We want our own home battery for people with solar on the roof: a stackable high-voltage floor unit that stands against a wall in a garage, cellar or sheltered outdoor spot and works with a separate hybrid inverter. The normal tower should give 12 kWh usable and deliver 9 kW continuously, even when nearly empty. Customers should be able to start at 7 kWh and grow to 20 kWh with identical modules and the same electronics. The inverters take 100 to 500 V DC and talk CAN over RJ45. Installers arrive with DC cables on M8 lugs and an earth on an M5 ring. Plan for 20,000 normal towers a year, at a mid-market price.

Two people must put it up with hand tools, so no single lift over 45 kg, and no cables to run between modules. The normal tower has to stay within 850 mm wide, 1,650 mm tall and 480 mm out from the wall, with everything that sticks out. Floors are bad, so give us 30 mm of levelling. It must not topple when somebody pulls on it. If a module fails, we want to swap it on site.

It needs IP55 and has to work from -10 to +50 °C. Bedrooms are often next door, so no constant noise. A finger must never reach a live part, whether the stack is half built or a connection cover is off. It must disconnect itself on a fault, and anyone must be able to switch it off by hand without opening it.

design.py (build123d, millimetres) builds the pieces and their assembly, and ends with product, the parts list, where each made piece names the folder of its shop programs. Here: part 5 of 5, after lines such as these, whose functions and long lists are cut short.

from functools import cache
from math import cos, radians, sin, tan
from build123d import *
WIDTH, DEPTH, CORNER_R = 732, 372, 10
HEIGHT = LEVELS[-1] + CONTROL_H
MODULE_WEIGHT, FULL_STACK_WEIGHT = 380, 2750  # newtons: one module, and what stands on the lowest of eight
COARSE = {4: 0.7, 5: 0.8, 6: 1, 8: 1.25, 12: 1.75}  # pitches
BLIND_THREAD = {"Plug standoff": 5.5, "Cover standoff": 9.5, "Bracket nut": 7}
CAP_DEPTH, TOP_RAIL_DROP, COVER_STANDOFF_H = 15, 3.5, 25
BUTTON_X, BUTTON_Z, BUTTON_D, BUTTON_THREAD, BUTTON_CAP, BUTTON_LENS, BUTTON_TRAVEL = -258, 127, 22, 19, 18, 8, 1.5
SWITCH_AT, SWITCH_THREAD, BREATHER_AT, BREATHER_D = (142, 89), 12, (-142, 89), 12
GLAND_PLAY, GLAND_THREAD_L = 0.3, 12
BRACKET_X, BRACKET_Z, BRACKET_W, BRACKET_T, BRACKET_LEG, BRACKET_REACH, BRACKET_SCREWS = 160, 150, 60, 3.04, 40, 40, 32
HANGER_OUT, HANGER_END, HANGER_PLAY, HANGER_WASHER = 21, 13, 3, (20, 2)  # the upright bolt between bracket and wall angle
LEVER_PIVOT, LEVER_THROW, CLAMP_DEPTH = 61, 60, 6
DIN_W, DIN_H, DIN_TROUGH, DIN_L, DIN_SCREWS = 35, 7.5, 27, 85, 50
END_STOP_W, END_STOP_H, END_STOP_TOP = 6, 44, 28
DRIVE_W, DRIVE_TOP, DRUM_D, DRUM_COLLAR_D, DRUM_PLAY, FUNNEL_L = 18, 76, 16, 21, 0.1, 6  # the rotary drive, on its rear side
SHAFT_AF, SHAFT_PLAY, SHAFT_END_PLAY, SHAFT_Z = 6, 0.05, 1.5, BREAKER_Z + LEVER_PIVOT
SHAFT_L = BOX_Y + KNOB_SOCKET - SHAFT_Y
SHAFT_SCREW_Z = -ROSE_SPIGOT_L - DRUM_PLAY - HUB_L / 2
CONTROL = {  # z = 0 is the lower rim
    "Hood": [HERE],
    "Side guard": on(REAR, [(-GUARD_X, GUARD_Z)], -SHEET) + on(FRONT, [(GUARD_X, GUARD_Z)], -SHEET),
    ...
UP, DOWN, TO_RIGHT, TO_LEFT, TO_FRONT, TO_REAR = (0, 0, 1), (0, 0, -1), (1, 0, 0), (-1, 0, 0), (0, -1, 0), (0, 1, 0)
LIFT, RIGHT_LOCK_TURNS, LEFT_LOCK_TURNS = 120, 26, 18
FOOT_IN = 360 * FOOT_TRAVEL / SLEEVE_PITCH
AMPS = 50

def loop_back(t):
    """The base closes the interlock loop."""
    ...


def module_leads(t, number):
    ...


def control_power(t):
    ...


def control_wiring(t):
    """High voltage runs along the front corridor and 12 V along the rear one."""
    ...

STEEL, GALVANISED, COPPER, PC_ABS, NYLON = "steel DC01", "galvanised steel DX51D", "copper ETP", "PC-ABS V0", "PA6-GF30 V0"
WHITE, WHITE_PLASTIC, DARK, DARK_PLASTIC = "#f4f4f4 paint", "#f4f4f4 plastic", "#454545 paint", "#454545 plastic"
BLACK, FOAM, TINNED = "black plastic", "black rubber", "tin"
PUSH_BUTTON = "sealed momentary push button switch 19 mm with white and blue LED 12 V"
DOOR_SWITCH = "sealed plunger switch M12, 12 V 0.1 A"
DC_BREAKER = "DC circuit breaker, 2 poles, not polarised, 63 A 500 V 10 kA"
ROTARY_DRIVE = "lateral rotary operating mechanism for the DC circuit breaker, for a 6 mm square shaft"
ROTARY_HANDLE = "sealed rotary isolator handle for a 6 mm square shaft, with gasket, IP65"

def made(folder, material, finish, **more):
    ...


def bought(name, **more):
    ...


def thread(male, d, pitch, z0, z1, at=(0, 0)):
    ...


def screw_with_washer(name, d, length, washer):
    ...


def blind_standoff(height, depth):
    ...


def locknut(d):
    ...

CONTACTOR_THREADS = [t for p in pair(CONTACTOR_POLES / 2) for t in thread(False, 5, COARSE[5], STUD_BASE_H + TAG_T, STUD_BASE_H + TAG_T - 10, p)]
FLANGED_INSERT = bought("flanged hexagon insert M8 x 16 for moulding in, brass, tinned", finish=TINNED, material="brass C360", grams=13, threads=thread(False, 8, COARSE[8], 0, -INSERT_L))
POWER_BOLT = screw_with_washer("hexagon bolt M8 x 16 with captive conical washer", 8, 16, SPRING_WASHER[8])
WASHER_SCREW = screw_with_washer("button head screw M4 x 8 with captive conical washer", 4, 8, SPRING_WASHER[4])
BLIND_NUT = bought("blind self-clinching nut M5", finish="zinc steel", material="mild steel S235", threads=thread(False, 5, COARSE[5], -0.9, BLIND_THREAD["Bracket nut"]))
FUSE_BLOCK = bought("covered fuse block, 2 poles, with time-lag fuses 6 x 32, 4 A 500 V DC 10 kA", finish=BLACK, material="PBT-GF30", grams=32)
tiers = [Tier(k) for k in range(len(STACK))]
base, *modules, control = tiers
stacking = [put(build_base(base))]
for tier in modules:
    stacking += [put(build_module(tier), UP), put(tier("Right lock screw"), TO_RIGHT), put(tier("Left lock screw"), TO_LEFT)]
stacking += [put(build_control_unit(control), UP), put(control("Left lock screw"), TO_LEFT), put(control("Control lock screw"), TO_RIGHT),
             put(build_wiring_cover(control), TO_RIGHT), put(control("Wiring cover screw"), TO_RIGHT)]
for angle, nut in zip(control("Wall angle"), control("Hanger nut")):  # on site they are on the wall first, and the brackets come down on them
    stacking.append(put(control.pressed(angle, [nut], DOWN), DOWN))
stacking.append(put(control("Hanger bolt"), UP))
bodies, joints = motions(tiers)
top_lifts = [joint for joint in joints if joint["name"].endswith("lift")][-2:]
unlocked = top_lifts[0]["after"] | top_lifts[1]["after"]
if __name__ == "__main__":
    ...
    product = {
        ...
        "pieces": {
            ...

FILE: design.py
            "Wall bracket": made("wall_bracket", STEEL, DARK),
            "Wall angle": made("wall_angle", STEEL, DARK),
            "Hanger nut": bought("CLINCH M6"),
            "Hanger bolt": screw_with_washer("hexagon bolt M6 x 16 with captive large washer", 6, 16, HANGER_WASHER),
            "Bracket nut": BLIND_NUT,
            "Bracket screw": bought("ISO4017 M5x10", finish="stainless steel"),
            "Wiring cover": made("wiring_cover", PC_ABS, DARK_PLASTIC),
            "Data cover": made("data_cover", PC_ABS, DARK_PLASTIC),
            "Wiring gasket": made("wiring_gasket", "foam", FOAM),
            "Data gasket": made("data_gasket", "foam", FOAM),
            "Cover standoff": blind_standoff(COVER_STANDOFF_H, BLIND_THREAD["Cover standoff"]),
            "Wiring cover screw": bought("ISO10642 M4x16", finish="blackened steel"),
            "Gland M32": bought("nylon cable gland M32 x 1.5 with seal and blanking plug", finish=BLACK, material="PA6", grams=32, threads=thread(True, 32, 1.5, 0, -GLAND_THREAD_L)),
            "Gland nut M32": bought("nylon locknut M32 x 1.5", **locknut(32)),
            "Gland M25": bought("nylon cable gland M25 x 1.5 with seal and blanking plug", finish=BLACK, material="PA6", grams=20, threads=thread(True, 25, 1.5, 0, -GLAND_THREAD_L)),
            "Gland nut M25": bought("nylon locknut M25 x 1.5", **locknut(25)),
            "Data gland M25": bought("nylon dome cable gland M25 x 1.5 with seal and blanking plug", finish=BLACK, material="PA6", grams=18, threads=thread(True, 25, 1.5, 0, -GLAND_THREAD_L)),
            "Gland M20": bought("nylon dome cable gland M20 x 1.5 with seal and blanking plug", finish=BLACK, material="PA6", grams=12, threads=thread(True, 20, 1.5, 0, -GLAND_THREAD_L)),
            "Gland nut M20": bought("nylon locknut M20 x 1.5", **locknut(20)),
            "Gland M16": bought("nylon dome cable gland M16 x 1.5 with seal and blanking plug", finish=BLACK, material="PA6", grams=7, threads=thread(True, 16, 1.5, 0, -GLAND_THREAD_L)),
            "Gland nut M16": bought("nylon locknut M16 x 1.5", **locknut(16)),
            "Button": bought(PUSH_BUTTON, finish="stainless steel", material="stainless steel 304", grams=22, threads=thread(True, BUTTON_THREAD, 1, 0, -14)),
            "Button cap": bought(PUSH_BUTTON, finish="stainless steel", material="stainless steel 304", grams=4),
            "Status light": bought(PUSH_BUTTON, finish="#2c2c2e plastic", material="PC", grams=0.1),
            "Button nut": bought("panel nut M19 x 1", finish="nickel", material="brass C360", grams=4, threads=thread(False, BUTTON_THREAD, 1, 0, 3)),
            "Cover switch": bought(DOOR_SWITCH, finish=BLACK, material="PBT-GF30", grams=9, threads=thread(True, SWITCH_THREAD, 1.5, 0, -10)),
            "Switch plunger": bought(DOOR_SWITCH, finish="red plastic", material="acetal (POM)", grams=1),
            "Switch nut": bought("nylon locknut M12 x 1.5", **locknut(SWITCH_THREAD)),
            "Mounting plate": made("mounting_plate", GALVANISED, "zinc steel"),
            "Breaker bracket": made("breaker_bracket", GALVANISED, "zinc steel"),
            "Board bridge": made("board_bridge", GALVANISED, "zinc steel"),
            "Partition": made("partition", GALVANISED, "zinc steel"),
            "Plate stud": bought("STUD M4x12"),
            "Plate nut": bought("ISO10511 M4"),
            "Master board": made("master_board", "FR4", "green"),
            "DIN rail": bought(f"slotted DIN rail 35 x 7.5, {DIN_L} long", finish="zinc steel", material="steel DC01", grams=28),
            "DIN rail nut": bought("CLINCH M4"),
            "DIN rail screw": bought("ISO7380 M4x6", finish="stainless steel"),
            "Breaker": bought(DC_BREAKER, finish="light grey plastic", material="PA6", grams=245),
            "Breaker lever": bought(DC_BREAKER, finish=BLACK, material="PA6", grams=5),
            "Shunt trip": bought("shunt trip release for the DC circuit breaker, coil 12 V 1 A, with cut-off contact", finish="light grey plastic", material="PA6", grams=70),
            "Breaker drive": bought(ROTARY_DRIVE, finish="light grey plastic", material="PA6", grams=45),
            "Drive fork": bought(ROTARY_DRIVE, finish="zinc", material="zinc", grams=38),
            "Rail end stop": bought(f"screwless end stop for DIN rail 35, {END_STOP_W} wide", finish="light grey plastic", material="PA6", grams=4),
            "Isolator shaft": bought(f"square operating shaft {SHAFT_AF} x {SHAFT_AF}, {SHAFT_L:g} long", finish="zinc steel", material="mild steel S235", grams=78),
            "Shaft screw": bought("ISO4026 M4x6"),
            "Isolator rose": bought(ROTARY_HANDLE, finish=BLACK, material="PA6-GF30", grams=16),
            "Isolator handle": bought(ROTARY_HANDLE, finish=BLACK, material="PA6-GF30", grams=34,
                                      threads=[{"male": False, "d": 4, "pitch": COARSE[4], "from": [SHAFT_AF / 2, 0, SHAFT_SCREW_Z], "to": [DRUM_COLLAR_D / 2, 0, SHAFT_SCREW_Z]}]),
            "Isolator nut": BLIND_NUT,
            "Isolator screw": bought("ISO7380 M5x12", finish="stainless steel"),
            "Stud base": made("stud_base", NYLON, BLACK),
            "Stud base insert": FLANGED_INSERT,
            "Fuse": bought("bolted DC fuse 80 A 500 V 20 kA, 61 between holes", finish="white ceramic", material="copper", grams=45),
            "Shunt": bought("current shunt 100 A 50 mV, 61 between holes", finish="copper", material="manganin copper alloy", grams=17),
            "Contactor": bought("sealed DC contactor 100 A 750 V, coil 12 V 5 W", finish=BLACK, material="PA6-GF30", grams=190, threads=CONTACTOR_THREADS),
            "Link bar": made("link_bar", COPPER, TINNED),
            "Output bar": made("output_bar", COPPER, TINNED),
            "Tap nut": bought("CLINCH M4"),
            "Tap screw": WASHER_SCREW,
            "Bar washer": bought("ISO7089 M8"),
            "Terminal bolt": POWER_BOLT,
            "Converter": bought("isolated DC-DC converter 100 to 750 V in, 12 V 30 W out, with input fuse", finish=BLACK, material="PBT-GF30", grams=220),
            "Auxiliary fuse": FUSE_BLOCK,
            "Output fuse": FUSE_BLOCK,
            "Precharge relay": bought("DC relay 20 A 750 V, coil 12 V 3 W", finish=BLACK, material="PBT-GF30", grams=60),
            "Precharge resistor": bought("aluminium-clad resistor 47 ohm 50 W", finish="gold", material="aluminium 6063-T6", grams=40),
        },
        "bodies": bodies,
        "joins": [join for tier in tiers for join in tier.joins],
        "joints": joints,
        "stops": [{"joint": f"foot {k}", "at": FOOT_IN, "between": [sleeve, base["Base tray"]]} for k, sleeve in enumerate(base("Foot sleeve"), 1)],
        # Supplies: each module has a fuse of 100 A at its plus terminal, for the leads and stacking contacts that lie before the breaker.
        # The string gives 256 V, 50 A through breaker, fuse or shunt and contactors to the DC terminals; relay and resistor
        # bridge the plus contactor to charge the inverter first, with 5.4 A for an instant. Each bar's tap leads by a short 2.5 mm2 stub to a
        # fuse of 4 A time-lag: the auxiliary fuses serve relay, converter and the string's voltage, the output fuses the resistor and the
        # terminals' voltages. The shunt's measuring leads lie at the string's minus, and share their bundle with fused leads only.
        # The converter makes 12 V, 2.5 A for the master board, which drives both contactors, the relay, the shunt trip and the status light,
        # and reads button, shunt and voltages. The coils lose their 12 V if a tier or the wiring cover is taken off. The board then trips
        # the breaker, as it does for empty cells, a welded contactor or a long press of the button; that also cuts off its own converter.
        # A watchdog and a fault latch, which need no program, also take the coils' 12 V away, end a precharge after 0.5 s, and trip the breaker
        # once a fault has lasted 11 s; that timer starts full at each switch-on. The handle at the rear left corner opens and closes the breaker.
        # Converter, contactors, relay, fuses and breaker cover every tower from three empty modules (120 V) to eight full ones (472 V).
        # Each monitor board runs on its own cells, 51.2 V, 20 mA, and shuts down to 16 uA when the daisy chain falls silent.
        # The installer's cables come through the glands: DC and earth to the studs at the right, before the partition, and data to
        # J7, J8 and J9 in the closed bay at the left.
        "harnesses": [loop_back(base), *(leads for k, tier in enumerate(modules, 1) for leads in module_leads(tier, k)), *control_power(control), *control_wiring(control)],
        "order": [group for tier in tiers for group in tier.groups] + stacking,
        "show": [
            {"move": unlocked, "seconds": 0.6},
            {"move": {joint["name"]: LIFT for joint in top_lifts}, "seconds": 1.4},
            {"move": {joint["name"]: 0 for joint in top_lifts}, "seconds": 1.4},
            {"move": dict.fromkeys(unlocked, 0), "seconds": 0.6},
            {"move": {"breaker": LEVER_THROW}, "seconds": 0.6},
            {"move": {"button": BUTTON_TRAVEL}, "seconds": 0.4},
            {"move": {"button": 0}, "seconds": 0.2},
            {"light": True, "seconds": 0.8},
        ],
        "spec": {
            "size": [None, DEPTH + BRACKET_REACH, HEIGHT], "grams": 205000,
            "volts": 256, "amps": AMPS, "ka": 3, "watts_lost": 220, "cooling": "natural air", "ip": "IP55", "celsius": [-10, 50],  # fault current and loss are estimates
            "mates": [["DIN rail-1", "DIN rail"], ["Breaker-1", "DIN foot"], ["Fuse-1", "strip fuse 61"], ["Stud base-2", "strip holder 61", control.point(CONTROL["Fuse"][0]), UP],
                      ["Wiring cover-1", "gland hole M32"], ["Wiring cover-1", "gland hole M25"], ["Data cover-1", "gland hole M20"], ["Data cover-1", "gland hole M16"]],
            "loads": [*({"on": wall, "newtons": FULL_STACK_WEIGHT / 2, "way": DOWN} for wall in modules[0]("Side wall", "Rear wall")),
                      *({"on": angle, "newtons": MODULE_WEIGHT / 2, "way": UP} for angle in modules[0]("Lifting angle"))],
            # A module comes off once the control unit is off and all three of its lock screws are out
            "swap": {"pull": UP, "grip": modules[-1]["Pocket handle"], "release": f"{modules[-1].name} left lock", "live": False, "tools": True},
        },
    }
